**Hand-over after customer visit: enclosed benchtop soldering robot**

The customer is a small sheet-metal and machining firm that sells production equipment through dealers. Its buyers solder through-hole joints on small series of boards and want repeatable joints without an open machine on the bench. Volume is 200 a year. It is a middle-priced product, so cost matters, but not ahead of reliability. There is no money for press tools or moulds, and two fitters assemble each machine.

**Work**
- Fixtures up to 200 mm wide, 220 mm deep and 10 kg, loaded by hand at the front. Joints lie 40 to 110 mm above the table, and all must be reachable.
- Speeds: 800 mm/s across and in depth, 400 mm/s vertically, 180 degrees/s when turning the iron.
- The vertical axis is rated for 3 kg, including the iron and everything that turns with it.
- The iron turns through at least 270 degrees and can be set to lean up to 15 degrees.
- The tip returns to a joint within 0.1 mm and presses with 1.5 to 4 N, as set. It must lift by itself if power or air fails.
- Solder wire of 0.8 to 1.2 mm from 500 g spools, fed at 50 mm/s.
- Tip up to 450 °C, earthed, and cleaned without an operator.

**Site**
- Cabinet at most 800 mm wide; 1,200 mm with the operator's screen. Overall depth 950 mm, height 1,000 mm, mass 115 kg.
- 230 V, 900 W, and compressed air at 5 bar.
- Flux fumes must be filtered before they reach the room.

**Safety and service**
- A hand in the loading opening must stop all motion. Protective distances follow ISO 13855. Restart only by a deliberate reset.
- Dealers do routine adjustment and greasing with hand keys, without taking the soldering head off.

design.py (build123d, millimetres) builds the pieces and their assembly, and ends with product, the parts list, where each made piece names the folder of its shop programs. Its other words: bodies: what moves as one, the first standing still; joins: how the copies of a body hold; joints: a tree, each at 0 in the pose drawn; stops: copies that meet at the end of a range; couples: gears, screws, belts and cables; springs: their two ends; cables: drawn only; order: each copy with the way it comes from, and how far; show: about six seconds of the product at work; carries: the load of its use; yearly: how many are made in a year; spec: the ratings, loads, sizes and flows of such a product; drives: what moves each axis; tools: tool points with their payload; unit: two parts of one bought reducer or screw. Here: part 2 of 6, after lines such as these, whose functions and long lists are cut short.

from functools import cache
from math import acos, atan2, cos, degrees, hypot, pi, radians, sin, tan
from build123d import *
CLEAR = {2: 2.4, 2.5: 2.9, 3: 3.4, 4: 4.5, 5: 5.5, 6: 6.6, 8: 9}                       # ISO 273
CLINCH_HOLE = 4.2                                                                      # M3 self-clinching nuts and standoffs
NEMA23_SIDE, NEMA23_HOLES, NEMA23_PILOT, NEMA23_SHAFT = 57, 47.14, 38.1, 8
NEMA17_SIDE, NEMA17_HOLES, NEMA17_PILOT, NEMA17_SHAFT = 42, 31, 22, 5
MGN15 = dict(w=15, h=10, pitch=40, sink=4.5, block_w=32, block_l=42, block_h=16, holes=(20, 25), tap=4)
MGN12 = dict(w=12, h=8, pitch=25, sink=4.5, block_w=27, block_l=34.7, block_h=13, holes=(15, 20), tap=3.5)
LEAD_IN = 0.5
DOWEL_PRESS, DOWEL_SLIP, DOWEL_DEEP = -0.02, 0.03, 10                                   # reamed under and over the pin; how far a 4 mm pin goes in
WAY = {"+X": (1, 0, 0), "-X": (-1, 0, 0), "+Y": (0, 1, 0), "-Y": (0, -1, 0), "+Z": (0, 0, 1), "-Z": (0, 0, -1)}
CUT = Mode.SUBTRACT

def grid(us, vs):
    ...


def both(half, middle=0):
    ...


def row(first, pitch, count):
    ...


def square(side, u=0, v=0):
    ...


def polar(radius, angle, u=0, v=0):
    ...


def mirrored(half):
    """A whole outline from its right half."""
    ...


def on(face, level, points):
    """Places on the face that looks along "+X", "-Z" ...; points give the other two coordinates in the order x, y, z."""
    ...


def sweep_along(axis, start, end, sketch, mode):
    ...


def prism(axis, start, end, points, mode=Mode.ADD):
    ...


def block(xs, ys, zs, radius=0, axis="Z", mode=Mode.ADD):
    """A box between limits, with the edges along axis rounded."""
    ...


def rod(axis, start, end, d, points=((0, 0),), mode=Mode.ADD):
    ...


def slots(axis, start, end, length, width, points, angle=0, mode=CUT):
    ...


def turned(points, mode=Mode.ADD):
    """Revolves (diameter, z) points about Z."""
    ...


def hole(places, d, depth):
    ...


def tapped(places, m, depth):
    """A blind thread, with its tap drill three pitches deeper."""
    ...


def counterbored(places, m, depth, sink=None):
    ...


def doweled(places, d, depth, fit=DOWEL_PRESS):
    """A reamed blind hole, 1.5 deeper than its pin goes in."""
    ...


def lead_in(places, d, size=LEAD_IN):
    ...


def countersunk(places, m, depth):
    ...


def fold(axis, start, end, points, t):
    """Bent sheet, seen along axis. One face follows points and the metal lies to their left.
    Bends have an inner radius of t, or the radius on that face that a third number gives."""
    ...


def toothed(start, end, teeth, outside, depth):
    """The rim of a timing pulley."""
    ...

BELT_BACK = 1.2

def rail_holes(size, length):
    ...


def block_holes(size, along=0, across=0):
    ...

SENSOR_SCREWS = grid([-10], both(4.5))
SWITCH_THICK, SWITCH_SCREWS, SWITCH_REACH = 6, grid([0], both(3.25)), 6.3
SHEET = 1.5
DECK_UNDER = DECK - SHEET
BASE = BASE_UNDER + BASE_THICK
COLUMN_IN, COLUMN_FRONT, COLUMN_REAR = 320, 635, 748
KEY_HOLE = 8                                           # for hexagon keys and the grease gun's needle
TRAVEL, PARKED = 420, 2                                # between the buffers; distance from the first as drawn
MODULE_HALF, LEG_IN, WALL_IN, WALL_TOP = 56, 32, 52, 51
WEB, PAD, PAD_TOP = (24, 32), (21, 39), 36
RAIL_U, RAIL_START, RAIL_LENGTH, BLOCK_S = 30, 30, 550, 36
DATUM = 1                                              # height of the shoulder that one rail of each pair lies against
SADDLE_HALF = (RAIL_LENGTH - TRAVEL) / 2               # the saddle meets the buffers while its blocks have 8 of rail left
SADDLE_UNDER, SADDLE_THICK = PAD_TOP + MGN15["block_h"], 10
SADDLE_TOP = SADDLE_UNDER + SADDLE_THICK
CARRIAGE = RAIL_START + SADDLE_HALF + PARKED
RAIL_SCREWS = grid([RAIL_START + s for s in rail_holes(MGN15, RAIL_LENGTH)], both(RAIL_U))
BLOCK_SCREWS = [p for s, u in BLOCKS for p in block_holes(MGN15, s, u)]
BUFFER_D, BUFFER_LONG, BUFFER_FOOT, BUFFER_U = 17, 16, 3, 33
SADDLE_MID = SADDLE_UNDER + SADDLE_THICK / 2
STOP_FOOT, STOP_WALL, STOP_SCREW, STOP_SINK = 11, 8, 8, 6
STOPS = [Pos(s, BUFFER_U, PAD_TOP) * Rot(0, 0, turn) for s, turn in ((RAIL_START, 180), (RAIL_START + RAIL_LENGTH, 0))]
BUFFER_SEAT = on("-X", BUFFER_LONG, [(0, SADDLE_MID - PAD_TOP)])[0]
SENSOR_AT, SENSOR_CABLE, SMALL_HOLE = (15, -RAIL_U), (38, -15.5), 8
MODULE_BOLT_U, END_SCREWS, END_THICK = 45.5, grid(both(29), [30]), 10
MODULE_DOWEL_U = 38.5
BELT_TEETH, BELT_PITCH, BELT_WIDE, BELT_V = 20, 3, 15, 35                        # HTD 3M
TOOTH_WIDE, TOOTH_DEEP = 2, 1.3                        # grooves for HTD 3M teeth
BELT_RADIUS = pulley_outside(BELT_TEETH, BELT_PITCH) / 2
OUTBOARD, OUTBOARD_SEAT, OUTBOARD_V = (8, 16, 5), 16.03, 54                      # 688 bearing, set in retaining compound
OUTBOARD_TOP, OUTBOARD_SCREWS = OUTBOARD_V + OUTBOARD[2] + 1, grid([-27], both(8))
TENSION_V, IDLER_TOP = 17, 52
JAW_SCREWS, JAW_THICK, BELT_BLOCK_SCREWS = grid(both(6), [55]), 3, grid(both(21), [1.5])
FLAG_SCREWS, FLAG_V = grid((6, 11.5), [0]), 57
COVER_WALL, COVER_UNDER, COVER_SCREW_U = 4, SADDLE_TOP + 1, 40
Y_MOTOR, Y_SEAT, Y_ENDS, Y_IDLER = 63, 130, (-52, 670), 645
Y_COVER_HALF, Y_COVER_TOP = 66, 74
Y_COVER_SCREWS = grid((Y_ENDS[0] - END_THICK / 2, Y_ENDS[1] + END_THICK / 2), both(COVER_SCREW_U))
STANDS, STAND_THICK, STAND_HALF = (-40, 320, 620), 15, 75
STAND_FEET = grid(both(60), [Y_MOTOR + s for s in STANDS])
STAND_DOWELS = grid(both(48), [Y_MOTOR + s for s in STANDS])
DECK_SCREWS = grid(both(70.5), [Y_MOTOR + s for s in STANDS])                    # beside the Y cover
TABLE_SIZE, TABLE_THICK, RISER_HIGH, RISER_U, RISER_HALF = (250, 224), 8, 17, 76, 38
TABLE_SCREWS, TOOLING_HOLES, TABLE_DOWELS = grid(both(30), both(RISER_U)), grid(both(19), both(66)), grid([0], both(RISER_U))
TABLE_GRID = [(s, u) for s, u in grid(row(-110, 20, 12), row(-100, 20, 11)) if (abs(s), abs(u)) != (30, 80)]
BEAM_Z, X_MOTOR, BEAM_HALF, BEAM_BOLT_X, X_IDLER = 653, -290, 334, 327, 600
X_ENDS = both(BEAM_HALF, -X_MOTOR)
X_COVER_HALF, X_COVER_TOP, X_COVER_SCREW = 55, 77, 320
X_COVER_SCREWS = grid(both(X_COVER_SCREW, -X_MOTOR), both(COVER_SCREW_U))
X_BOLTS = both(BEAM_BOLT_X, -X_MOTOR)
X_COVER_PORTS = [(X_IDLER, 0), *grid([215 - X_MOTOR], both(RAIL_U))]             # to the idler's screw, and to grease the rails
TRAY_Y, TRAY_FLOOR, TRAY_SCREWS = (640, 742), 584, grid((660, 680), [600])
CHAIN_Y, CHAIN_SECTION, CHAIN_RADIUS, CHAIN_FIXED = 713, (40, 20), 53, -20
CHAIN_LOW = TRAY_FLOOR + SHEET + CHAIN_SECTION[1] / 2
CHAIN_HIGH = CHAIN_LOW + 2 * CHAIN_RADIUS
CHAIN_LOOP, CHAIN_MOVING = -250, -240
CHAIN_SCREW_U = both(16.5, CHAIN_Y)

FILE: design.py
def channel_section():
    """Outline and voids of the extrusion that X and Y share."""
    pad_top = PAD_TOP + DATUM
    half = [(LEG_IN, WEB[0]), (LEG_IN, 0), (MODULE_HALF, 0), (MODULE_HALF, WALL_TOP), (WALL_IN, WALL_TOP), (WALL_IN, WEB[1]),
            (PAD[1], WEB[1]), (PAD[1], pad_top), (PAD[0], pad_top), (PAD[0], WEB[1])]
    void = [(LEG_IN + 4, 4), (WALL_IN, 4), (WALL_IN, WEB[0] + 2), (LEG_IN + 4, WEB[0] + 2)]
    return mirrored(half), [void, [(-u, v) for u, v in void[::-1]]]


def channel(ends, idler, bolts):
    section, voids = channel_section()
    prism("X", *ends, section)
    for void in voids:
        prism("X", *ends, void, CUT)
    pads, skimmed = PAD_TOP - WEB[0], (PAD_TOP, PAD_TOP + DATUM)
    block(ends, (-PAD[1], -PAD[0]), skimmed, mode=CUT)
    block(ends, (RAIL_U - MGN15["w"] / 2, PAD[1]), skimmed, mode=CUT)
    block((ends[0], RAIL_START), PAD, skimmed, mode=CUT)
    hole(on("+Z", PAD_TOP, RAIL_SCREWS), 3, pads)
    tapped([stop * Pos(STOP_SCREW, 0, 0) for stop in STOPS], 6, 8.6)
    hole(on("+Z", WEB[1], OUTBOARD_SCREWS), 4, WEB[1] - WEB[0])
    hole(on("-Z", 0, grid((bolts[0], bolts[-1]), [MODULE_DOWEL_U])), 4 + DOWEL_SLIP, 4)
    hole(on("+Z", PAD_TOP, square(NEMA23_HOLES)), 4, pads)
    hole(on("+Z", PAD_TOP, [(SENSOR_AT[0] + s, SENSOR_AT[1] + u) for s, u in SENSOR_SCREWS]), 2.5, 7)
    hole(on("+Z", PAD_TOP, [(SENSOR_AT[0] + s, SENSOR_AT[1] + u) for s, u in SENSOR_SCREWS]), 2.05, 8.5)
    hole(on("+Z", WEB[1], grid(bolts, both(MODULE_BOLT_U))), CLEAR[6], WEB[1])
    rod("Z", *WEB, NEMA23_PILOT + 0.2, mode=CUT)
    rod("Z", *WEB, SMALL_HOLE, [SENSOR_CABLE], CUT)
    slots("Z", *WEB, 13.5, CLEAR[5], [(idler, 0)])
    tapped(on("-X", ends[0], END_SCREWS) + on("+X", ends[1], END_SCREWS), 4, 11)


def make_y_channel():
    with BuildPart() as part:
        channel(Y_ENDS, Y_IDLER, STANDS)
    return part.part


def make_x_beam():
    with BuildPart() as part:
        channel(X_ENDS, X_IDLER, X_BOLTS)
    return part.part


def cover_section(half, top):
    return mirrored([(half - COVER_WALL, top - COVER_WALL), (half - COVER_WALL, COVER_UNDER), (half, COVER_UNDER), (half, top)])


def make_axis_cover(ends, half, top, screws, ports=()):
    with BuildPart() as cover:
        prism("X", ends[0] - END_THICK, ends[1] + END_THICK, cover_section(half, top))
        countersunk(on("+Z", top, screws), 3, COVER_WALL)
        if ports:
            hole(on("+Z", top, ports), KEY_HOLE, COVER_WALL)
    return cover.part


def make_y_cover():
    return make_axis_cover(Y_ENDS, Y_COVER_HALF, Y_COVER_TOP, Y_COVER_SCREWS)


def make_x_cover():
    return make_axis_cover(X_ENDS, X_COVER_HALF, X_COVER_TOP, X_COVER_SCREWS, X_COVER_PORTS)


def make_y_end():
    """T-shaped end plate; its outer face is x = END_THICK."""
    wide, top = Y_COVER_HALF - COVER_WALL - 0.2, Y_COVER_TOP - COVER_WALL
    with BuildPart() as end:
        prism("X", 0, END_THICK, mirrored([(MODULE_HALF, 8), (MODULE_HALF, COVER_UNDER, 1.6), (wide, COVER_UNDER), (wide, top)]))
        countersunk(on("+X", END_THICK, END_SCREWS), 4, END_THICK)
        hole(on("+X", END_THICK, [(0, TENSION_V)]), CLEAR[4], END_THICK)
        tapped(on("+Z", top, grid([END_THICK / 2], both(COVER_SCREW_U))), 3, 8)
    return end.part


def make_x_end():
    """End plate with two noses that reach in under the cover's screws."""
    wide, top, reach = X_COVER_HALF - COVER_WALL - 0.2, X_COVER_TOP - COVER_WALL, X_COVER_SCREW - BEAM_HALF
    with BuildPart() as end:
        block((0, END_THICK), both(wide), (8, top))
        for side in (-1, 1):
            block((reach - 5, 0), (side * (2 * COVER_SCREW_U - wide), side * wide), (top - 12, top))
        countersunk(on("+X", END_THICK, END_SCREWS), 4, END_THICK)
        hole(on("+X", END_THICK, [(0, TENSION_V)]), CLEAR[4], END_THICK)
        hole(on("+Z", top, grid([reach], both(COVER_SCREW_U))), 3, 12)
    return end.part


def make_y_stand():
    """Carries the Y channel and the decks' inner edges"""
    half = STAND_THICK / 2
    with BuildPart() as stand:
        prism("Y", -half, half, mirrored([(STAND_HALF, BASE), (STAND_HALF, DECK_UNDER), (MODULE_HALF + 4.5, DECK_UNDER), (MODULE_HALF + 4.5, Y_SEAT, 4.2)]))
        block(both(36), both(half), (BASE + 16, Y_SEAT - 16), 10, "Y", CUT)
        tapped(on("-Z", BASE, [(x, 0) for x, y in STAND_FEET[::len(STANDS)]]), 6, 13)
        tapped(on("+Z", Y_SEAT, grid(both(MODULE_BOLT_U), [0])), 6, 13)
        doweled(on("-Z", BASE, [(x, 0) for x, y in STAND_DOWELS[::len(STANDS)]]), 4, 7, DOWEL_SLIP)
        doweled(on("+Z", Y_SEAT, [(-MODULE_DOWEL_U, 0)]), 4, DOWEL_DEEP)
        tapped(on("+Z", DECK_UNDER, [(x, 0) for x, y in DECK_SCREWS[::len(STANDS)]]), 3, 8)
    return stand.part


def make_stop_block():
    """Stands behind a rail's end at x = 0, and holds a buffer at the saddle's height"""
    far, top = BUFFER_LONG + STOP_WALL, SADDLE_TOP + 1 - PAD_TOP
    with BuildPart() as stop:
        prism("Y", -8, 8, [(0.5, 0), (far, 0), (far, top), (BUFFER_LONG, top), (BUFFER_LONG, STOP_FOOT), (0.5, STOP_FOOT)])
        counterbored(on("+Z", STOP_FOOT, [(STOP_SCREW, 0)]), 6, STOP_FOOT, STOP_SINK)
        hole([BUFFER_SEAT], 4, STOP_WALL)
    return stop.part


def make_buffer():
    """Gives 7 and takes up 6 J; the laden table brings 3.8 J at full speed."""
    with BuildPart() as buffer:
        turned([(4.3, 0), (BUFFER_D - 2, 0), (BUFFER_D, 4), (BUFFER_D, BUFFER_LONG - 5), (BUFFER_D - 3, BUFFER_LONG), (9, BUFFER_LONG), (9, BUFFER_FOOT), (4.3, BUFFER_FOOT)])
    return buffer.part


def make_pulley_bracket():
    """Holds a bearing on the end of the motor's shaft, which takes most of the belt's pull"""
    rear, front = both(7, OUTBOARD_SCREWS[0][0])
    with BuildPart() as bracket:
        prism("Y", -14, 14, [(rear, WEB[1]), (front, WEB[1]), (front, OUTBOARD_V - 1, 5.5), (12, OUTBOARD_V - 1), (12, OUTBOARD_TOP), (rear, OUTBOARD_TOP)])
        hole(on("+Z", OUTBOARD_TOP, [(0, 0)]), OUTBOARD_SEAT, OUTBOARD_TOP - OUTBOARD_V)
        hole(on("+Z", OUTBOARD_V, [(0, 0)]), OUTBOARD[1] - 2, 1)
        lead_in(on("+Z", OUTBOARD_TOP, [(0, 0)]), OUTBOARD_SEAT)
        hole(on("+Z", OUTBOARD_TOP, OUTBOARD_SCREWS), CLEAR[4], OUTBOARD_TOP - WEB[1])
    return bracket.part


def make_idler_sleeve():
    with BuildPart() as sleeve:
        turned([(5.05, WEB[1] + 1), (8, WEB[1] + 1), (8, IDLER_TOP), (5.05, IDLER_TOP)])
    return sleeve.part


def make_idler_wheel():
    low, high = BELT_V - 0.5, BELT_V + BELT_WIDE + 0.5
    with BuildPart() as wheel:
        toothed(low, high, BELT_TEETH, 2 * BELT_RADIUS, 0.38 * BELT_PITCH)
        rod("Z", low - 1, low, 2 * BELT_RADIUS + 5)
        rod("Z", high, high + 1, 2 * BELT_RADIUS + 5)
        rod("Z", low - 1, high + 1, 8.1, mode=CUT)
    return wheel.part


def make_idler_block():
    with BuildPart() as part:
        block((-7, 16), both(12), (10, WEB[0]), 2)
        hole(on("+Z", WEB[0], [(0, 0)]), 5, 14)
        tapped(on("+X", 16, [(0, TENSION_V)]), 4, 10)
    return part.part


def make_belt_block():
    """The belt's teeth lie in its grooves"""
    with BuildPart() as part:
        prism("Y", -6, BELT_RADIUS, mirrored([(27, BELT_V), (27, SADDLE_UNDER), (11, SADDLE_UNDER, 2.2), (11, SADDLE_TOP - 1)]))
        slots("Y", BELT_RADIUS - TOOTH_DEEP, BELT_RADIUS, BELT_WIDE + 3, TOOTH_WIDE, grid(row(-27, BELT_PITCH, 19), [BELT_V + BELT_WIDE / 2 - 0.5]), 90)
        hole(on("+Y", BELT_RADIUS, JAW_SCREWS), 3, BELT_RADIUS + 6)
        tapped(on("+Z", SADDLE_UNDER, BELT_BLOCK_SCREWS), 4, 10)
    return part.part


def make_belt_jaw():
    """Its heel is screwed solid to the block, and its lip keeps the belt in the grooves"""
    grip, heel, top = BELT_RADIUS + BELT_BACK, BELT_V + BELT_WIDE + 1, SADDLE_TOP - 1
    with BuildPart() as jaw:
        prism("X", -11, 11, [(grip, BELT_V), (grip + JAW_THICK, BELT_V), (grip + JAW_THICK, top), (BELT_RADIUS, top), (BELT_RADIUS, heel), (grip, heel)])
        hole(on("+Y", grip + JAW_THICK, JAW_SCREWS), CLEAR[3], JAW_THICK + BELT_BACK)
    return jaw.part


def saddle_features():
    block(both(14.5), (-9, 19.5), (SADDLE_UNDER, SADDLE_TOP), 3.5, mode=CUT)
    counterbored(on("+Z", SADDLE_TOP, BLOCK_SCREWS), 3, SADDLE_THICK)
    counterbored(on("+Z", SADDLE_TOP, BELT_BLOCK_SCREWS), 4, SADDLE_THICK)
    tapped(on("-X", -SADDLE_HALF, [(-RAIL_U - u, FLAG_V) for u, _ in FLAG_SCREWS]), 2.5, 6)


def make_y_saddle():
    wide, wing = RAIL_U + 20, RISER_U + 8
    quarter = [(SADDLE_HALF, wide, 3), (RISER_HALF, wide, 6.5), (RISER_HALF, wing, 2)]
    with BuildPart() as saddle:
        prism("Z", SADDLE_UNDER, SADDLE_TOP, mirrored([(s, -u, r) for s, u, r in quarter[::-1]] + quarter))
        saddle_features()
        hole(on("+Z", SADDLE_TOP, TABLE_SCREWS), 4, SADDLE_THICK)
        hole(on("+Z", SADDLE_TOP, TABLE_DOWELS), 5 + DOWEL_PRESS, SADDLE_THICK)
    return saddle.part


def make_table_riser():
    with BuildPart() as riser:
        block(both(RISER_HALF), both(8), (0, RISER_HIGH), 2)
        hole(on("+Z", RISER_HIGH, [(s, 0) for s, u in TABLE_SCREWS[::2]]), CLEAR[4], RISER_HIGH)
        hole(on("+Z", RISER_HIGH, [(0, 0)]), 5.2, RISER_HIGH)
    return riser.part


def make_fixture_plate():
    with BuildPart() as plate:
        block(both(TABLE_SIZE[0] / 2), both(TABLE_SIZE[1] / 2), (0, TABLE_THICK), 2)
        hole(on("+Z", TABLE_THICK, TABLE_GRID), 4, TABLE_THICK)
        hole(on("+Z", TABLE_THICK, TOOLING_HOLES), 8, TABLE_THICK)
        hole(on("+Z", TABLE_THICK, TABLE_DOWELS), 5 + DOWEL_SLIP, TABLE_THICK)
        counterbored(on("+Z", TABLE_THICK, TABLE_SCREWS), 4, TABLE_THICK)
    return plate.part


def make_x_saddle():
    low, high = HEAD_Z - BEAM_Z, HEAD_Z + UPPER_LINK[1] - BEAM_Z
    with BuildPart() as saddle:
        edge, (below, above) = PLATE_WIDE / 2, both(12, BUFFER_U)
        half = [(edge, low), (edge, below), (SADDLE_HALF, below, 3.2), (SADDLE_HALF, above, 3.2), (edge, above), (edge, high)]
        prism("Z", SADDLE_UNDER, SADDLE_TOP, mirrored(half)[:-1] + [(-edge, -20), (-SADDLE_HALF, -20, 3.2), (-SADDLE_HALF, -49, 3.2), (-edge, -49), (-edge, low)])
        saddle_features()
        for face, s in (("+X", edge), ("-X", -edge)):
            tapped(on(face, s, [(z + low, SADDLE_MID) for z in LINK_SCREW_Z]), 4, 10)
            doweled(on(face, s, [(z + low, SADDLE_MID) for y, z in SADDLE_DOWELS]), 3, LINK_DOWEL_DEEP)
        hole(on("+Z", SADDLE_TOP, [(x - HEAD_MID, z + low) for x, z in CHAIN_ARM_SCREWS]), 4, SADDLE_THICK)
    return saddle.part


def make_home_flag():
    """Its foot lies on z = 0, its blade in x = 0"""
    with BuildPart() as flag:
        fold("Y", -4.5, 4.5, [(-0.5, 17), (-0.5, 0), (15, 0)], 1)
        block(both(0.5), (-9.5, 0), (4, 17))
        hole(on("-Z", 0, FLAG_SCREWS), CLEAR[2.5], 1)
    return flag.part


def make_chain_tray():
    bend = 2 * SHEET
    with BuildPart() as tray:
        fold("X", bend + 0.5 - COLUMN_IN, COLUMN_IN - bend - 0.5, [(TRAY_Y[0], TRAY_FLOOR + 16), (TRAY_Y[0], TRAY_FLOOR), (TRAY_Y[1], TRAY_FLOOR), (TRAY_Y[1], TRAY_FLOOR + 16)], SHEET)
        fold("Y", TRAY_Y[0] + bend + 0.5, TRAY_SCREWS[1][0] + 10, [(-COLUMN_IN, TRAY_FLOOR + 24), (-COLUMN_IN, TRAY_FLOOR), (COLUMN_IN, TRAY_FLOOR), (COLUMN_IN, TRAY_FLOOR + 24)], SHEET)
        hole(on("+X", COLUMN_IN, TRAY_SCREWS) + on("-X", -COLUMN_IN, TRAY_SCREWS), CLEAR[4], SHEET)
        hole(on("-Z", TRAY_FLOOR, grid([CHAIN_FIXED + 10], CHAIN_SCREW_U)), CLINCH_HOLE, SHEET)
    return tray.part


def make_cable_chain():
    """Energy chain, 34 x 14 inside."""
    wide, high = CHAIN_SECTION
    centre = (CHAIN_LOOP, CHAIN_LOW + CHAIN_RADIUS)
    with BuildPart() as chain:
        for wall, mode in ((0, Mode.ADD), (3, CUT)):
            edge, radius = high / 2 - wall, CHAIN_RADIUS + high / 2 - wall
            with BuildSketch(mode=Mode.PRIVATE) as side:
                with Locations(centre):
                    Circle(radius)
                    Circle(radius - 2 * edge, mode=CUT)
                    Rectangle(2 * radius, 2 * radius, align=(Align.MAX, Align.CENTER), mode=Mode.INTERSECT)
                with Locations((CHAIN_LOOP, CHAIN_LOW)):
                    Rectangle(CHAIN_FIXED - CHAIN_LOOP, 2 * edge, align=(Align.MIN, Align.CENTER))
            sweep_along("Y", *both(wide / 2 - wall, CHAIN_Y), side.sketch, mode)
        gaps = [Pos(x, CHAIN_Y, CHAIN_LOW) for x in row(CHAIN_LOOP + 10, 20, 11)]
        gaps += [Pos(centre[0], CHAIN_Y, centre[1]) * Rot(0, angle, 0) * Pos(0, 0, -CHAIN_RADIUS) for angle in row(11.25, 22.5, 8)]
        with Locations(*gaps):
            Box(9, wide - 6, high + 2, mode=CUT)
        chain_tongue(CHAIN_FIXED, "-Z", CHAIN_LOW - high / 2, CLEAR[3])
    return chain.part


def chain_tongue(end, face, z, d):
    block((end - 2, end + 16), both(CHAIN_SECTION[0] / 2, CHAIN_Y), (z, z - WAY[face][2] * 3))
    hole(on(face, z, grid([end + 10], CHAIN_SCREW_U)), d, 3)


def make_chain_end():
    wide, high = CHAIN_SECTION
    with BuildPart() as end:
        for wall, mode in ((0, Mode.ADD), (3, CUT)):
            block((CHAIN_LOOP + PARKED, CHAIN_MOVING), both(wide / 2 - wall, CHAIN_Y), both(high / 2 - wall, CHAIN_HIGH), mode=mode)
        chain_tongue(CHAIN_MOVING, "+Z", CHAIN_HIGH + high / 2, 3)
    return end.part


# ================================================================ head
# Its pieces share one origin: on the R axis, level with the head's underside. Z is drawn at the top of its stroke.
HEAD_WIDE, HEAD_MID, HEAD_FRONT, HEAD_HIGH = 152, 15, -48, 227
HEAD_X, HEAD_Y, HEAD_Z = X_MOTOR + CARRIAGE - HEAD_MID, 440, 585
HEAD = Pos(HEAD_X, HEAD_Y, HEAD_Z)
HEAD_SIDES = both(HEAD_WIDE / 2, HEAD_MID)
HEAD_REAR, HOOD_REAR, HOOD_BOTTOM = COLUMN_FRONT - X_COVER_TOP - HEAD_Y - 2, 204, 126.5
COVER, LINK_THICK = 1, 4
PLATE_WIDE = HEAD_WIDE - 2 * (COVER + LINK_THICK)
PLATE_X = both(PLATE_WIDE / 2, HEAD_MID)
BACK, FLOOR, LID = (101, 111), (COVER, 9), (198, 206)  # back, bottom and top plate
BAR_X, BAR_Y = (18, 86), (HEAD_FRONT + COVER, -39)
SADDLE_Y = (COLUMN_FRONT - SADDLE_TOP - HEAD_Y, COLUMN_FRONT - SADDLE_UNDER - HEAD_Y)
LINK_Y, LOWER_LINK, UPPER_LINK, LINK_SCREW_Z = (100, 166), (0.5, 9.5), (HOOD_BOTTOM, 163), (5, 147, 157)         # 2.5 clear of the beam
LINK_SCREW_Y = (sum(BACK) / 2, sum(SADDLE_Y) / 2)
BACK_DOWELS, SADDLE_DOWELS, LINK_DOWEL_DEEP = grid(LINK_SCREW_Y[:1], [136]), grid(LINK_SCREW_Y[1:], (131, 140)), 6.5
FLOOR_SCREWS = grid((-20, 15, 50), [sum(FLOOR) / 2])
LID_SCREWS = grid((-22, 52), [sum(BACK) / 2])
BAR_SCREWS = grid((34, 72), [sum(BAR_Y) / 2])
COVER_SCREWS = grid(both(65, HEAD_MID), (-20, 70))
HOOD_PILLARS, HOOD_PILLAR = grid((-15, 78), [-35]), 16
HOOD_SCREWS = grid(both(55, HEAD_MID), [sum(LID) / 2])
CAP_SIZE, CAP_SCREWS = (30, 40, 9), grid([0], both(16))
CHAIN_ARM_X, CHAIN_ARM_SCREWS, CHAIN_ARM_THICK = (-46, -16), grid((-39, -23), [140]), 2
SLIDE_WAYS, FEEDER_WAY, HOOD_WAY = [(66, 66), (-42, 67)], (53, -27), (66, 150)             # cable holes in the top plate
LOOP_X, LOOP_Y, LOOP_RADIUS, GRIP_HOLE = -42, 3, 35, 18                                    # the iron's leads hang in a loop beside the slide
GRIP_SQUEEZE = 0.1                                     # the hole closes each split grip on the leads
SLIDE_GRIP, TOP_GRIP = grid([LOOP_X], both(LOOP_RADIUS, LOOP_Y))
BOW_SPAN, BOW_ANGLE = hypot(*SLIDE_GRIP), degrees(atan2(SLIDE_GRIP[1], SLIDE_GRIP[0]))
PLUG_X, PLUG_Y, PLUG_HIGH, PLUG_SINK = (56, 86), (87, 113), 16, 6
PLUG_SCREWS = grid(both(11, sum(PLUG_X) / 2), [sum(PLUG_Y) / 2 - 4])

Z_TRAVEL, Z_RAIL_X, Z_RAIL, Z_BLOCKS = 100, both(54, HEAD_MID), (11, 185), (129, 178)
Z_RAIL_SCREWS = grid(Z_RAIL_X, [Z_RAIL[0] + z for z in rail_holes(MGN12, Z_RAIL[1])])
Z_BLOCK_SCREWS = [(x, z) for at_x, at_z in grid(Z_RAIL_X, Z_BLOCKS) for z, x in block_holes(MGN12, at_z, at_x)]
SLIDE_Y, SLIDE_Z, PAD_HIGH = (80, BACK[0] - MGN12["block_h"]), (112, 195), 3
Z_DATUM_X = (Z_RAIL_X[0] + MGN12["w"] / 2, Z_RAIL_X[1] - MGN12["w"] / 2 - 1)               # the left rail lies against this raised field
Z_PADS, Z_PAD_D = [(HEAD_MID, 84), (45, 84)], 20       # under and over the slide
SCREW_AT, SCREW_D, SCREW_LEAD, SCREW_END = (HEAD_MID, 59), 12, 20, 16
Z_BELT_CENTRES, Z_BELT_WIDE, Z_PULLEY = 114, 9, LID[1] - 1
Z_MOTOR_AT, Z_MOTOR_LONG, BRAKE_LONG = (HEAD_MID, SCREW_AT[1] + Z_BELT_CENTRES), 45, 23
THRUST = (8, 22, 7)                                    # 708 angular-contact bearings
THRUST_Z = LID[0] - 2 * THRUST[2]
NIP = 0.3                                              # outer rings stand this far out of their housing, so that the plate over them always clamps them
THRUST_SCREWS = [polar(15.5, a, *SCREW_AT) for a in row(45, 90, 4)]
NUT_D, NUT_LONG, NUT_FLANGE = 24, 32, 8                # ball nut 1220
NUT_SCREWS = [polar(16, a, *SCREW_AT) for a in (30, 150, 210, 330)]
Z_FLAG = (-15, 176)

HOUSING_Z, HOUSING_HALF = (SLIDE_Z[0], 152), 22
HOUSING_SCREWS, HOUSING_DOWELS = grid(both(14, HEAD_MID), (118, 132)), grid([HEAD_MID], (117, 146))
SPINDLE = (20, 32, 7)                                  # 71804 angular-contact bearings, back to back
R_DECK = HOUSING_Z[1] + NIP
SPINDLE_Z = (HOUSING_Z[0] + 3, R_DECK - SPINDLE[2])
SHAFT_D, SHAFT_BORE, SHAFT_BOTTOM, SHAFT_SEAT, SHAFT_FLAT = 22, 13, -33, 17, 7
R_TEETH, R_PITCH, R_BELT_WIDE, R_CENTRES = (20, 60), 2, 6, 63                              # GT2
R_PLATE, R_PLATE_SCREWS, R_TAB_X = 4, square(34), -42
R_NUT_HIGH, R_NUT_LOCK, R_HUB, R_FLAG_THICK = 9, 6, 9, 2
R_PULLEY = R_DECK + R_NUT_HIGH + 1
R_TOP = R_PULLEY + R_HUB + R_BELT_WIDE + 3
R_TURN, R_POST_ANGLE, R_POST_RADIUS = 165, 205, 27
R_POST = polar(R_POST_RADIUS, R_POST_ANGLE)
R_FLAG_SCREWS = grid([0], both(13.5))
R_SENSOR_Y = -3                                        # the flag stays in the beam from home to the post
R_SENSOR = Location(Plane((R_TAB_X, R_SENSOR_Y, R_TOP + R_FLAG_THICK / 2), x_dir=(0, -1, 0), z_dir=(1, 0, 0)))
Z_SENSOR = Location(Plane((Z_FLAG[0], SLIDE_Y[0] - 13, LID[0]), x_dir=(0, 1, 0), z_dir=(0, 0, -1)))
Z_FLAG_PLACE = Location(Plane((Z_FLAG[0], SLIDE_Y[0], Z_FLAG[1]), x_dir=(-1, 0, 0), z_dir=(0, -1, 0)))
JUNCTION_AT, JUNCTION_SCREWS = (39, 110), grid([0], both(26))


def at(frame, level, points):
    """Places on a face of something that stands at frame."""
    return [frame * place for place in on("+Z", level, points)]


def make_head_back():
    with BuildPart() as plate:
        block(PLATE_X, BACK, (FLOOR[0], LID[0]))
        block(Z_DATUM_X, (BACK[0] - DATUM, BACK[0]), (Z_RAIL[0], LID[0]))
        block(both(34, HEAD_MID), (BACK[0] - DATUM, BACK[1]), (20, 118), 10, "Y", CUT)     # the beam's cover shuts it
        hole(on("-Y", BACK[0], Z_RAIL_SCREWS), 3, BACK[1] - BACK[0])
        countersunk(on("+Y", BACK[1], [(x, z + 1) for x, z in FLOOR_SCREWS]), 3, BACK[1] - BACK[0])
        tapped(on("+Z", LID[0], LID_SCREWS), 4, 10)
        for face, x in zip(("-X", "+X"), PLATE_X):
            tapped(on(face, x, grid(LINK_SCREW_Y[:1], LINK_SCREW_Z)), 4, 9)
            doweled(on(face, x, BACK_DOWELS), 3, LINK_DOWEL_DEEP)
    return plate.part


def make_head_link(upper):
    """Joins the head's back plate to the saddle, round the beam's cover. The upper ones are doweled to both; the lower ones space them by a tongue."""
    with BuildPart() as link:
        block((0, LINK_THICK), LINK_Y, UPPER_LINK if upper else LOWER_LINK, 1, "X")
        hole(on("+X", LINK_THICK, grid(LINK_SCREW_Y, LINK_SCREW_Z[1:] if upper else LINK_SCREW_Z[:1])), CLEAR[4], LINK_THICK)
        if upper:
            hole(on("+X", LINK_THICK, BACK_DOWELS + SADDLE_DOWELS), 3 + DOWEL_SLIP, LINK_THICK)
        else:
            block((LINK_THICK, LINK_THICK + 2), (BACK[1], SADDLE_Y[0]), LOWER_LINK)
    return link.part


def make_head_floor():
    thick = FLOOR[1] - FLOOR[0]
    with BuildPart() as plate:
        block(PLATE_X, (BAR_Y[0], BACK[0]), FLOOR, 1)
        rod("Z", *FLOOR, SHAFT_D + 3, mode=CUT)
        counterbored(on("-Z", FLOOR[0], BAR_SCREWS), 3, thick)
        hole(on("-Z", FLOOR[0], COVER_SCREWS), 3, thick)
        hole(on("-Z", FLOOR[0], grid(Z_RAIL_X, [BACK[0] - 10]) + [(SCREW_AT[0], SCREW_AT[1] - 8)]), KEY_HOLE, thick)      # to grease rails and screw
        tapped(on("+Y", BACK[0], [(x, z + 1) for x, z in FLOOR_SCREWS]), 3, 8)
    return plate.part


def make_head_bar():
    with BuildPart() as bar:
        block(BAR_X, BAR_Y, (FLOOR[1], LID[0]))
        for d, points in ((3, FEEDER_SCREWS), (8, [SPOOL_AT]), (12, [FEEDER_CABLE])):
            hole(on("-Y", BAR_Y[0], points), d, BAR_Y[1] - BAR_Y[0])
        tapped(on("-Z", FLOOR[1], BAR_SCREWS) + on("+Z", LID[0], BAR_SCREWS), 3, 9)
    return bar.part


def make_head_top():
    thick = LID[1] - LID[0]
    with BuildPart() as plate:
        block(PLATE_X, (BAR_Y[0], HOOD_REAR - COVER), LID, 2)
        slots("Z", *LID, NEMA23_PILOT + 3.5, NEMA23_PILOT + 0.5, [Z_MOTOR_AT], 90)
        slots("Z", *LID, 7.5, CLEAR[4], square(NEMA23_HOLES, *Z_MOTOR_AT), 90)
        rod("Z", *LID, 19, [SCREW_AT], CUT)
        rod("Z", *LID, 22, SLIDE_WAYS, CUT)
        rod("Z", *LID, GRIP_HOLE, [TOP_GRIP], CUT)
        slots("Z", *LID, BOW_SPAN + 22, 22, [polar(BOW_SPAN / 2, BOW_ANGLE)], BOW_ANGLE)
        rod("Z", *LID, 20, [FEEDER_WAY], CUT)
        block(both(15, HOOD_WAY[0]), both(28, HOOD_WAY[1]), LID, 6, mode=CUT)
        hole(on("+Z", LID[1], LID_SCREWS), CLEAR[4], thick)
        hole(on("+Z", LID[1], BAR_SCREWS + THRUST_SCREWS), CLEAR[3], thick)
        hole(on("+Z", LID[1], HOOD_PILLARS + PLUG_SCREWS + [(JUNCTION_AT[0] + x, JUNCTION_AT[1] + y) for x, y in JUNCTION_SCREWS]), 3, thick)
        hole(at(Z_SENSOR, 0, SENSOR_SCREWS), 2.5, thick)
        tapped(on("+Y", HOOD_REAR - COVER, HOOD_SCREWS), 3, 7)
    return plate.part


def make_z_slide():
    thick = SLIDE_Y[1] - SLIDE_Y[0]
    with BuildPart() as slide:
        block(both(69, HEAD_MID), SLIDE_Y, SLIDE_Z, 3, "Y")
        counterbored(on("-Y", SLIDE_Y[0], Z_BLOCK_SCREWS), 3, thick, 3)
        hole(on("-Y", SLIDE_Y[0], HOUSING_SCREWS), CLEAR[4], thick)
        hole(on("-Y", SLIDE_Y[0], HOUSING_DOWELS), 3 + DOWEL_SLIP, thick)
        hole(at(Z_FLAG_PLACE, 0, FLAG_SCREWS), 2.5, thick)
    return slide.part


def make_r_housing():
    """Holds the spindle's bearings and the ball nut"""
    half, (left, far), top = HOUSING_HALF, both(21, HEAD_MID), on("+Z", HOUSING_Z[1], [(0, 0), SCREW_AT])
    with BuildPart() as housing:
        prism("Z", *HOUSING_Z, [(-half, -half, 4), (half, -half, 4), (half, half + 2, 9), (far, half + 16, 9), (far, SLIDE_Y[0]), (left, SLIDE_Y[0]), (left, half + 16, 9), (-half, half, 4)])
        hole(top[:1], SPINDLE[1], HOUSING_Z[1] - SPINDLE_Z[0])
        hole(top[:1], SPINDLE[1] - 3, HOUSING_Z[1] - HOUSING_Z[0])
        hole(top[1:], NUT_D + 0.1, HOUSING_Z[1] - HOUSING_Z[0])
        lead_in(top[:1], SPINDLE[1])
        lead_in(top[1:], NUT_D + 0.1)
        tapped(on("+Z", HOUSING_Z[1], R_PLATE_SCREWS + NUT_SCREWS), 3, 9)
        tapped(on("+Y", SLIDE_Y[0], HOUSING_SCREWS), 4, 9)
        doweled(on("+Y", SLIDE_Y[0], HOUSING_DOWELS), 3, 5)
    return housing.part


def make_thrust_housing():
    bottom, top = THRUST_Z - 2, LID[0] - NIP
    with BuildPart() as housing:
        turned([(19, bottom), (39, bottom), (40, bottom + LEAD_IN), (40, top), (THRUST[1] + 2 * LEAD_IN, top), (THRUST[1], top - LEAD_IN), (THRUST[1], THRUST_Z), (19, THRUST_Z)])
        tapped(on("+Z", top, [(x - SCREW_AT[0], y - SCREW_AT[1]) for x, y in THRUST_SCREWS]), 3, 9)
    return housing.part


def make_ball_screw():
    """With its end machined for the bearings, an M8 x 1 nut and the pulley; the ball track is left off"""
    top = Z_PULLEY + 18
    with BuildPart() as screw:
        turned([(0, SCREW_END), (SCREW_D - 1, SCREW_END), (SCREW_D, SCREW_END + 0.5), (SCREW_D, THRUST_Z), (THRUST[0], THRUST_Z), (THRUST[0], top - 0.5), (THRUST[0] - 1, top), (0, top)])
        block((THRUST[0] / 2 - 0.5, 5), both(5), (Z_PULLEY, top), mode=CUT)
    return screw.part


def make_screw_locknut():
    """M8 x 1, 14 across; its nose bears on the inner ring, and a set screw within locks it."""
    with BuildPart() as nut:
        turned([(THRUST[0], 0), (12, 0), (12, 0.5), (17.5, 0.5), (17.5, 6.5), (THRUST[0], 6.5)])
        block(both(7), both(7), (0, 6.5), mode=Mode.INTERSECT)
    return nut.part


def make_ball_nut():
    with BuildPart() as nut:
        rod("Z", 0, NUT_FLANGE, 40)
        block(both(20), both(15), (0, NUT_FLANGE), mode=Mode.INTERSECT)
        rod("Z", -NUT_LONG, 0, NUT_D)
        rod("Z", -NUT_LONG, NUT_FLANGE, SCREW_D + 0.1, mode=CUT)
        hole(on("+Z", NUT_FLANGE, [(x - SCREW_AT[0], y - SCREW_AT[1]) for x, y in NUT_SCREWS]), CLEAR[3], NUT_FLANGE)
    return nut.part


def make_brake():
    with BuildPart() as brake:
        turned([(0, -BRAKE_LONG), (44, -BRAKE_LONG), (46, 1 - BRAKE_LONG), (46, 0), (0, 0)])
    return brake.part


def make_z_pad():
    with BuildPart() as pad:
        turned([(0, -PAD_HIGH), (0.84 * Z_PAD_D, -PAD_HIGH), (Z_PAD_D, 0), (0, 0)])
    return pad.part


def r_shaft_section(stock=0):
    """stock is left on the bearings' seat for grinding."""
    seat, top = [(SPINDLE[0] + stock, SPINDLE_Z[0]), *[(SPINDLE[0] + stock, R_DECK - 1.5), (SPINDLE[0], R_DECK - 1)] * (stock > 0)], R_TOP - 0.5
    return [(SHAFT_BORE, SHAFT_BOTTOM + 1), (SHAFT_BORE + 2, SHAFT_BOTTOM), (SHAFT_D - 1, SHAFT_BOTTOM), (SHAFT_D, SHAFT_BOTTOM + LEAD_IN), (SHAFT_D, SPINDLE_Z[0]), *seat,
            (SPINDLE[0], R_PULLEY - 1), (SPINDLE[0] - 2, R_PULLEY), (SHAFT_SEAT, R_PULLEY), (SHAFT_SEAT, top - LEAD_IN), (SHAFT_SEAT - 1, top), (SHAFT_BORE + 2, top), (SHAFT_BORE, top - 1)]


def make_r_shaft():
    """M20 x 1 above the upper bearing; flats clock the pulley and the collar"""
    with BuildPart() as shaft:
        turned(r_shaft_section())
        block((SHAFT_SEAT / 2 - 0.5, 12), both(6), (R_PULLEY + 1, R_TOP), mode=CUT)
        block(both(6), (-SHAFT_D, 0.5 - SHAFT_D / 2), (SHAFT_BOTTOM, SHAFT_BOTTOM + SHAFT_FLAT), mode=CUT)
    return shaft.part


# The spacers are ground as a pair, the inner one shorter: the ring nut closes that gap, which preloads the bearings
SPACER_LONG, PRELOAD = SPINDLE_Z[1] - SPINDLE_Z[0] - SPINDLE[2], 0.01
OUTER_SPACER, INNER_SPACER = (28, 31.9, SPACER_LONG), (20.1, 23.5, SPACER_LONG - PRELOAD)


def spacer_section(bore, outside, long, stock=0):
    """stock is left on each end for grinding."""
    face = outside - 0.6 - 2 * stock
    return [(bore, -stock), (face, -stock), (outside, 0.3), (outside, long - 0.3), (face, long + stock), (bore, long + stock)]


def make_spacer(bore, outside, long):
    with BuildPart() as spacer:
        turned(spacer_section(bore, outside, long))
    return spacer.part


def make_ring_nut():
    """M20 x 1, with two holes for a pin spanner and one for the locking screw"""
    with BuildPart() as nut:
        turned([(SPINDLE[0], 0), (23.5, 0), (23.5, 1), (28, 1), (28, R_NUT_HIGH - LEAD_IN), (27, R_NUT_HIGH), (SPINDLE[0], R_NUT_HIGH)])
        hole(on("+Z", R_NUT_HIGH, grid(both(11.9), [0])), 1.8, 4)
        hole(on("-Y", -14, [(0, R_NUT_LOCK)]), 3, 5)
    return nut.part

def make_r_motor_plate():
    """Clamps the spindle's bearings, and carries the R motor in slots, the home switch on its tab and the iron's leads in its ear"""
    z, top, (x, y), ear = R_DECK, R_DECK + R_PLATE, SLIDE_GRIP, GRIP_HOLE / 2 + 4.5
    with BuildPart() as plate:
        block((R_TAB_X + R_PLATE, R_CENTRES + 23), both(23), (z, top), 3)
        fold("Y", -8, 20, [(R_TAB_X - R_PLATE, R_TOP + 11), (R_TAB_X - R_PLATE, z), (-30, z)], R_PLATE)
        block((x - ear, -20), both(ear, y), (z, top), 3)
        rod("Z", z, top, GRIP_HOLE, [SLIDE_GRIP], CUT)
        rod("Z", z, top, 29, mode=CUT)
        slots("Z", z, top, NEMA17_PILOT + 3.5, NEMA17_PILOT + 0.5, [(R_CENTRES, 0)])
        slots("Z", z, top, 6.4, CLEAR[3], square(NEMA17_HOLES, R_CENTRES))
        hole(on("+Z", top, R_PLATE_SCREWS), CLEAR[3], R_PLATE)
        hole(on("+Z", top, [R_POST]), 4, R_PLATE)
        hole(at(R_SENSOR, 0, SENSOR_SCREWS), 2.5, R_PLATE)
    return plate.part


def make_r_flag():
    """Gives home in the slotted switch, and meets the post just past each end of the range"""
    with BuildPart() as flag:
        rod("Z", 0, R_FLAG_THICK, 36)
        prism("Z", 0, R_FLAG_THICK, [polar(hypot(r, w), R_POST_ANGLE - 180 + degrees(atan2(w, r))) for r, w in ((12, -4), (30.5, -4), (30.5, 4), (12, 4))])
        rod("Z", 0, R_FLAG_THICK, 18, mode=CUT)
        hole(on("+Z", R_FLAG_THICK, R_FLAG_SCREWS), CLEAR[2.5], R_FLAG_THICK)
    return flag.part


def make_head_cover():
    (left, far), top = HEAD_SIDES, HEAD_HIGH - COVER
    with BuildPart() as cover:
        fold("Z", 2 * COVER, top, [(left, HEAD_REAR), (left, HEAD_FRONT), (far, HEAD_FRONT), (far, HEAD_REAR)], COVER)
        fold("Y", HEAD_FRONT + 12, LINK_Y[0] - 14, [(left, 20), (left, 0), (left + 17, 0)], COVER)
        fold("Y", HEAD_FRONT + 12, LINK_Y[0] - 14, [(far - 17, 0), (far, 0), (far, 20)], COVER)
        for x in (left, far):
            slots("X", *both(COVER, x), *HEAD_VENT, HEAD_VENTS)
            block(both(COVER, x), (LINK_SCREW_Y[0] - 4, HEAD_REAR), both(9, sum(LINK_SCREW_Z[1:]) / 2), mode=CUT)     # slides past the link screws' heads
            block(both(COVER, x), (LINK_Y[0] - 1, HEAD_REAR), (0, LOWER_LINK[1] + 0.5), mode=CUT)
        hole(on("-Z", 0, COVER_SCREWS), CLEAR[3], COVER)
        for d, points in ((CLEAR[3], FEEDER_SCREWS), (CLEAR[8], [SPOOL_AT]), (14, [FEEDER_CABLE])):
            hole(on("-Y", HEAD_FRONT, points), d, COVER)
    return cover.part


HEAD_VENT, HEAD_VENTS = (74, 2), grid([26], row(35, 11, 15))


def make_hood():
    """Its notches slide under two pins, so that it comes off to the rear, below the ceiling."""
    (left, far), under = HEAD_SIDES, HEAD_HIGH - COVER
    with BuildPart() as hood:
        block((left, far), (HEAD_FRONT, HEAD_REAR - 2), (under, HEAD_HIGH), 1)
        fold("X", left + 2.5, far - 2.5, [(HOOD_REAR, 156), (HOOD_REAR, HEAD_HIGH), (HEAD_REAR - 10, HEAD_HIGH)], COVER)
        fold("Y", HEAD_REAR + 0.5, HOOD_REAR - 2.5, [(far, HOOD_BOTTOM), (far, HEAD_HIGH), (left, HEAD_HIGH), (left, HOOD_BOTTOM)], COVER)
        block((left, far), (HEAD_REAR, LINK_Y[1] + 1), (HOOD_BOTTOM, UPPER_LINK[1] + 1), mode=CUT)
        block(both(CAP_SIZE[0] / 2 - 3), both(11), (under, HEAD_HIGH), 4, mode=CUT)
        slots("Z", under, HEAD_HIGH, 31, 4.5, [(x, HEAD_FRONT) for x, y in HOOD_PILLARS], 90)
        hole(on("+Z", HEAD_HIGH, CAP_SCREWS) + on("+Y", HOOD_REAR, HOOD_SCREWS), CLEAR[3], COVER)
    return hood.part


def make_cable_cap():
    """Gives the iron's leads room to bend over the spindle."""
    wide, long, high = CAP_SIZE
    with BuildPart() as cap:
        block(both(wide / 2), both(long / 2), (0, high), 2)
        block(both(wide / 2 - 3), both(11), (0, high - 1.5), 4.5, mode=CUT)
        hole(on("-Z", 0, CAP_SCREWS), 3, high)
    return cap.part


CHAIN_ARM_Z = CHAIN_HIGH + CHAIN_SECTION[1] / 2 - HEAD_Z
CHAIN_END_SCREWS = grid([CHAIN_MOVING + 10 - HEAD_X], [y - HEAD_Y for y in CHAIN_SCREW_U])


def make_chain_arm():
    with BuildPart() as arm:
        fold("X", *CHAIN_ARM_X, [(SADDLE_Y[1], CHAIN_ARM_SCREWS[0][1] + 9), (SADDLE_Y[1], CHAIN_ARM_Z), (CHAIN_END_SCREWS[1][1] + 7, CHAIN_ARM_Z)], CHAIN_ARM_THICK)
        hole(on("-Y", SADDLE_Y[1], CHAIN_ARM_SCREWS), CLEAR[4], CHAIN_ARM_THICK)
        hole(on("-Z", CHAIN_ARM_Z, CHAIN_END_SCREWS), CLEAR[3], CHAIN_ARM_THICK)
    return arm.part


def make_junction():
    with BuildPart() as junction:
        block(both(8), both(30), (0, 2))
        block(both(8), both(22), (0, 14))
        hole(on("+Z", 2, JUNCTION_SCREWS), CLEAR[3], 2)
    return junction.part


def make_head_plug():
    """Socket and keyed plug as one: here the R and feed motors, the iron and its air come apart from the chain's cables"""
    with BuildPart() as plug:
        block(PLUG_X, PLUG_Y, (LID[1], LID[1] + PLUG_HIGH), 1)
        block(PLUG_X, both(0.3, PLUG_Y[1] - 9), (LID[1] + PLUG_HIGH - 1, LID[1] + PLUG_HIGH), mode=CUT)
        counterbored(on("+Z", LID[1] + PLUG_HIGH, PLUG_SCREWS), 3, PLUG_HIGH, PLUG_SINK)
    return plug.part


# ================================================================ wire feeder, on the head's front
FEEDER_X, FEEDER_HALF, FEEDER_PLATE = 53, 38, HEAD_FRONT - 4
FEEDER_SCREWS, FEEDER_CABLE = grid(both(29, FEEDER_X), (30, 147)), (FEEDER_X, 116)
FEEDER_FRONT, FEEDER_HIGH, FEEDER_WINDOW, SCALLOP = -117, 137, (39, 20), (33, 161)
BODY_Y, BODY_X, BODY_Z, BODY_BAR = (-110, -88), (FEEDER_X - 36, FEEDER_X + 33), (14, 104), 12
BODY_FLOOR, CHANNEL_FLOOR, WIRE_Y = -101.5, -96, -105
BODY_SCREWS = grid((24, 81), (20, 98))
FEEDER_COVER_SCREWS = grid([-99], (34, 84))
WHEEL_D, WHEEL_Z, WHEEL_WIDE = 16, 58, 6
FEED_AT, PINCH_AT = (FEEDER_X - WHEEL_D / 2, WHEEL_Z), (FEEDER_X + WHEEL_D / 2, WHEEL_Z)
FEED_MODULE, FEED_TEETH, FEED_MOTOR_LONG = 0.4, 38, 34
PINCH, PINCH_SEAT, PINCH_GROOVE = (3, 10, 4), 10.03, 0.6                                   # 623 bearing, set in retaining compound
PINCH_PIN, PINCH_END, PINCH_HALF, PINCH_LIFT = (73, WHEEL_Z), 78, 8, 0.8
PINCH_SPRING = dict(wire=0.4, outer=3, active_coils=8, free_length=11.5, fitted_length=8)  # two of 6 N
SPRING_SEAT, SPRING_END = PINCH_END - 5, PINCH_END - 5 + PINCH_SPRING["fitted_length"]
PINCH_SPRINGS = grid([CHANNEL_FLOOR - 2.5], both(5, WHEEL_Z))
WIRE_X = FEEDER_X + PINCH_GROOVE - 0.2                 # the wire's axis in the nip
WIRE_SWITCH, MOTION_SENSOR, PINCH_MARKS = (WIRE_X - 0.5 - SWITCH_REACH, 80), (68, 42), 12
OUTLET_LONG = WHEEL_Z - 6.5 - BODY_Z[0]                # its funnel stands close under the nip
SPOOL_AT, SPOOL_START, SPOOL_LONG, SPOOL_D, SPOOL_BORE = (FEEDER_X, 184), 21, 58, 62, 20
KNOB_START = SPOOL_START + SPOOL_LONG + 0.5
NOZZLE_SEATS = on("+Z", BODY_Z[1], [(WIRE_X, WIRE_Y)]) + on("-Z", BODY_Z[0], [(WIRE_X, WIRE_Y)])


def forward(x, y, z):
    """A place whose z axis looks to the front and whose y axis looks up."""
    return Location(Plane((x, y, z), x_dir=(1, 0, 0), z_dir=(0, -1, 0)))


def make_feeder_plate():
    with BuildPart() as plate:
        block(both(FEEDER_HALF, FEEDER_X), (FEEDER_PLATE, HEAD_FRONT), (0, HEAD_HIGH), 1, "Y")
        countersunk(on("-Y", FEEDER_PLATE, FEEDER_SCREWS), 3, HEAD_FRONT - FEEDER_PLATE)
        for d, points in ((3, BODY_SCREWS), (CLEAR[8], [SPOOL_AT]), (12, [FEEDER_CABLE])):
            hole(on("-Y", FEEDER_PLATE, points), d, HEAD_FRONT - FEEDER_PLATE)
    return plate.part


def make_feeder_body():
    front, thick = BODY_Y[0], BODY_Y[1] - BODY_Y[0]
    with BuildPart() as body:
        block(BODY_X, BODY_Y, BODY_Z, 3, "Y")
        block((BODY_X[0] + 7, PINCH_END + 2), (front, BODY_FLOOR), (BODY_Z[0] + BODY_BAR, BODY_Z[1] - BODY_BAR), 4.5, "Y", CUT)
        block((FEED_AT[0], PINCH_END + 2), (front, CHANNEL_FLOOR), both(PINCH_HALF + 0.1, WHEEL_Z), 2.2, "Y", CUT)
        hole(on("-Y", front, [FEED_AT]), NEMA17_PILOT + 0.2, thick)
        counterbored(on("-Y", BODY_FLOOR, square(NEMA17_HOLES, *FEED_AT)), 3, BODY_Y[1] - BODY_FLOOR, 7.5)
        hole(on("-Y", front, BODY_SCREWS), CLEAR[3], thick)
        hole(on("-Y", CHANNEL_FLOOR, [PINCH_PIN]), 3, thick)
        tapped(on("-Y", BODY_FLOOR, [(x + dx, z + dz) for x, z in (WIRE_SWITCH, MOTION_SENSOR) for dx, dz in SWITCH_SCREWS]), 2, 5)
        hole(NOZZLE_SEATS, 5, BODY_BAR)
        hole(on("+X", BODY_X[1], PINCH_SPRINGS), 4, BODY_X[1] - PINCH_END - 1)
        tapped(on("-X", BODY_X[0], [(y + 4, z) for y, z in FEEDER_COVER_SCREWS]), 3, 6)
    return body.part


FEED_BORE = NEMA17_SHAFT + 0.04                        # still slides on after hardening
FEED_BLANK = [(FEED_BORE, -9), (12, -9), (12, -WHEEL_WIDE / 2), (WHEEL_D, -WHEEL_WIDE / 2), (WHEEL_D, WHEEL_WIDE / 2), (FEED_BORE, WHEEL_WIDE / 2)]


def make_feed_wheel():
    pitch, lean, m = FEED_MODULE * FEED_TEETH / 2, tan(radians(20)), FEED_MODULE
    gap = [(pitch + rise, side * (pi * m / 4 + rise * lean)) for rise, side in ((-1.25 * m, -1), (1.1 * m, -1), (1.1 * m, 1), (-1.25 * m, 1))]
    with BuildPart() as wheel:
        turned(FEED_BLANK)
        with BuildSketch(Plane.XY.offset(-WHEEL_WIDE / 2)):
            with PolarLocations(0, FEED_TEETH, start_angle=180 / FEED_TEETH):
                Polygon(*gap, align=None)
        extrude(amount=WHEEL_WIDE, mode=CUT)
        hole(on("+X", 6, [(0, -6)]), 3, 6)
    return wheel.part


def pinch_section():
    half, seat, floor = WHEEL_WIDE / 2, PINCH[2] / 2, WHEEL_D - 2 * PINCH_GROOVE
    return [(PINCH_SEAT, -half), (WHEEL_D, -half), (WHEEL_D, -0.6), (floor, -0.6), (floor, 0.6), (WHEEL_D, 0.6), (WHEEL_D, half), (8.5, half), (8.5, seat), (PINCH_SEAT, seat)]


def make_pinch_wheel():
    """Its groove guides wire of 0.8 to 1.2. Only the wire turns it, so the marks in its rim stand still at a jam"""
    with BuildPart() as wheel:
        turned(pinch_section())
        hole([Rot(0, 0, a) * on("+X", WHEEL_D / 2, [(0, -1.8)])[0] for a in row(180 / PINCH_MARKS, 360 / PINCH_MARKS, PINCH_MARKS)], 1.2, 1)
    return wheel.part


def make_pinch_knob():
    """The pinch wheel's axle. It reaches through the cover's window; pushed to the right, it opens the nip for loading."""
    with BuildPart() as knob:
        turned([(0, -10), (3, -10), (3, 0), (5, 0), (5, 5), (8, 5), (8, 12, 0.8), (0, 12)])
    return knob.part


def make_motion_sensor():
    """Its slanted window looks at the pinch wheel's rim"""
    with BuildPart() as sensor:
        prism("Z", 0, SWITCH_THICK, [(-3.5, -6.5), (3.5, -6.5), (3.5, 8), (-1, 8), (-3.5, 6.8)])
        hole(on("+Z", SWITCH_THICK, SWITCH_SCREWS), 2.1, SWITCH_THICK)
    return sensor.part


def make_pinch_block():
    """Slides in the body's channel; its underside is z = 0 and the wheel's axle x = 0"""
    top, end = 4.9, PINCH_END - PINCH_AT[0]
    with BuildPart() as part:
        block((-4, end), both(PINCH_HALF), (0, top), 2.5)
        rod("Z", top, CHANNEL_FLOOR - WIRE_Y - PINCH[2] / 2, 5)
        rod("Z", 0, 10, 3, mode=CUT)
        slots("Z", 0, top, 5.5 + PINCH_LIFT, 4.1, [(PINCH_PIN[0] - PINCH_AT[0] + 0.7 - PINCH_LIFT / 2, 0)])
        hole(on("+X", end, [(z - WHEEL_Z, CHANNEL_FLOOR - y) for y, z in PINCH_SPRINGS]), 3.2, PINCH_END - SPRING_SEAT)
    return part.part


def nozzle_section(*nose):
    """M5, with an M3 thread in its head for the PTFE feed tube; nose runs from the bore's end outward"""
    bore = nose[0][0]
    return [*nose, (3.8, -BODY_BAR), (5, 0.6 - BODY_BAR), (5, -2), (3.8, -2), (3.8, 0), (8, 0), (8, 7.5), (7, 8), (3, 8), (3, 3.5), (2.5, 3.5), (2.5, 1.8), (bore, 1.05 + 0.3 * bore)]


def make_wire_nozzle():
    with BuildPart() as nozzle:
        turned(nozzle_section((1.5, -19), (2.5, -19), (3.8, -16)))
    return nozzle.part


OUTLET_BORE, FUNNEL_D, FUNNEL_ANGLE = 2, 3.2, 60
FUNNEL_DEEP = (FUNNEL_D - OUTLET_BORE) / 2 / tan(radians(FUNNEL_ANGLE / 2))


def make_outlet_nozzle():
    with BuildPart() as nozzle:
        turned(nozzle_section((OUTLET_BORE, FUNNEL_DEEP - OUTLET_LONG), (FUNNEL_D, -OUTLET_LONG), (3.6, -OUTLET_LONG), (3.8, 0.3 - OUTLET_LONG)))
    return nozzle.part


def make_feeder_cover():
    left, far = both(FEEDER_HALF - 1, FEEDER_X)
    with BuildPart() as cover:
        fold("Z", 2 * COVER, FEEDER_HIGH, [(left, FEEDER_PLATE - 0.3), (left, FEEDER_FRONT), (far, FEEDER_FRONT), (far, FEEDER_PLATE - 0.3)], COVER)
        fold("X", left + 2.5, far - 2.5, [(FEEDER_FRONT, 20), (FEEDER_FRONT, 0), (FEEDER_PLATE - 0.3, 0)], COVER)
        slots("Y", FEEDER_FRONT, FEEDER_FRONT + COVER, *FEEDER_WINDOW, [(FEEDER_X, WHEEL_Z)])
        rod("Y", FEEDER_FRONT, FEEDER_FRONT + COVER, 2 * SCALLOP[0], [(FEEDER_X, SCALLOP[1])], CUT)
        hole(on("-Z", 0, [(WIRE_X, WIRE_Y)]), SMALL_HOLE, COVER)
        hole(on("-X", left, [(y + 4, z) for y, z in FEEDER_COVER_SCREWS]), CLEAR[3], COVER)
    return cover.part


def make_spool_spindle():
    """M8 into the head's front bar, M6 for the knob."""
    with BuildPart() as spindle:
        turned([(0, -13), (6.4, -13), (8, -12.2), (8, -3), (6.2, -3), (6.2, 0), (24, 0), (24, SPOOL_START), (SPOOL_BORE - 0.5, SPOOL_START), (SPOOL_BORE - 0.5, KNOB_START),
                (4.6, KNOB_START), (4.6, KNOB_START + 2.5), (6, KNOB_START + 2.5), (6, KNOB_START + 11.3), (4.6, KNOB_START + 12), (0, KNOB_START + 12)])
        hole(on("+Y", 12, [(0, SPOOL_START / 2)]), 4.2, 24)       # for a tommy bar
    return spindle.part


def make_spool_knob():
    with BuildPart() as knob:
        turned([(6, 0), (24, 0), (24, 17), (22, 18), (6, 18)])
    return knob.part


def make_spool():
    with BuildPart() as spool:
        turned([(SPOOL_BORE, 0), (SPOOL_D, 0), (SPOOL_D, 3), (30, 3), (30, SPOOL_LONG - 3), (SPOOL_D, SPOOL_LONG - 3), (SPOOL_D, SPOOL_LONG), (SPOOL_BORE, SPOOL_LONG)])
        with BuildSketch(Plane.XY.offset(SPOOL_LONG)):
            Circle(17)
            Circle(12.5, mode=CUT)
            with PolarLocations(15, 3, start_angle=-50):
                Rectangle(8, 2, mode=CUT)
        extrude(amount=-2, mode=CUT)
    return spool.part


COIL_D = 55


# ================================================================ iron unit, under the spindle; it shares the head's origin
TIP_Z = -208
COLLAR_X, COLLAR_Y, COLLAR_Z, COLLAR_HUB = (-26, 23), (-24, 48), (-35, -25), (26, -16)
COLLAR_MID, COLLAR_SLIT, COLLAR_SCREW_X, COLLAR_SPARE = sum(COLLAR_Z) / 2, 1.5, 18, (-13, 11)
HANGER_Y, HANGER_HALF, HANGER_BOTTOM = (39, 48), 12, -62
HANGER_SCREWS, ARC_SCREWS = grid(both(6), [sum(HANGER_Y) / 2]), grid(both(6), [-56])
WORK_Z = TIP_Z - 28                                    # the tip, set down on the joint
ARC_Y, ARC_RADII, ARC_ANGLES, ARC_SLOT, SLOT_ANGLES = (32, HANGER_Y[0]), (158, 188), (84.5, 118.5), 169, (87, 116.5)
TILT_PINS, TILT_SCREWS = ([polar(ARC_SLOT, SLOT_ANGLES[0] + a, 0, WORK_Z) for a in pair] for pair in ((0, 8), (2.4, 5.6)))
CARRIER_Y, CARRIER_BOTTOM = (27, 32), -146
AIR_X, AIR_Z, AIR_BODY_Y, AIR_TABLE_Y, AIR_STROKE = (-14, 17), (-112, -52), (15, 27), (10, 14.9), 30
AIR_SCREWS, AIR_PORT_Y, AIR_PORT_Z = grid((-9, 12), (-90, -106)), 21, -80
HOLDER_HALF, HOLDER_Y, HOLDER_Z, HOLDER_SCREWS = 12.5, (-10.5, 10), (-132, -88), grid(both(9), (-94, -107))
HANDLE_D, HANDLE_SET_Z, HANDLE_TOP, IRON_PLUG_TOP = 12, -124, -100, -78
IRON_SPRING = dict(wire=0.8, outer=8, active_coils=41.25, free_length=47, fitted_length=74.8)      # 7.5 N raised, 15 N set down; the iron weighs 2.5 N, 5.4 N with its payload
IRON_SPRING_AT, SPRING_PIN_D = (21, 6, -128.4), 4
HOOK_REACH = (SPRING_PIN_D + IRON_SPRING["wire"]) / 2
SPRING_PINS = (IRON_SPRING_AT[2] + HOOK_REACH, IRON_SPRING_AT[2] + IRON_SPRING["fitted_length"] - HOOK_REACH)
IRON_PLATE_Z, IRON_PLATE_SCREWS = (-137, -132), grid(both(9.3), [-6])
IRON_COVER_SCREW, IRON_COVER_FRONT, IRON_COVER_TOP, WING = (2, -116), -15, -85, (45, -107, -117)
SLEEVE_Z, NUT_BOTTOM, SLEEVE_BOTTOM = -153, -162, -196
TUBE_HOLDER_Y, TUBE_HOLDER_LEFT, TUBE_HOLDER_Z, TUBE_HOLDER_SCREWS = -18, -63, (-44, -18), grid((-6, 6), [COLLAR_MID])
TUBE_EYE = (-52, -8)
NEEDLE_ANGLE, NEEDLE_POINT, SWIVEL_ALONG = 36, (-5, TIP_Z), 42
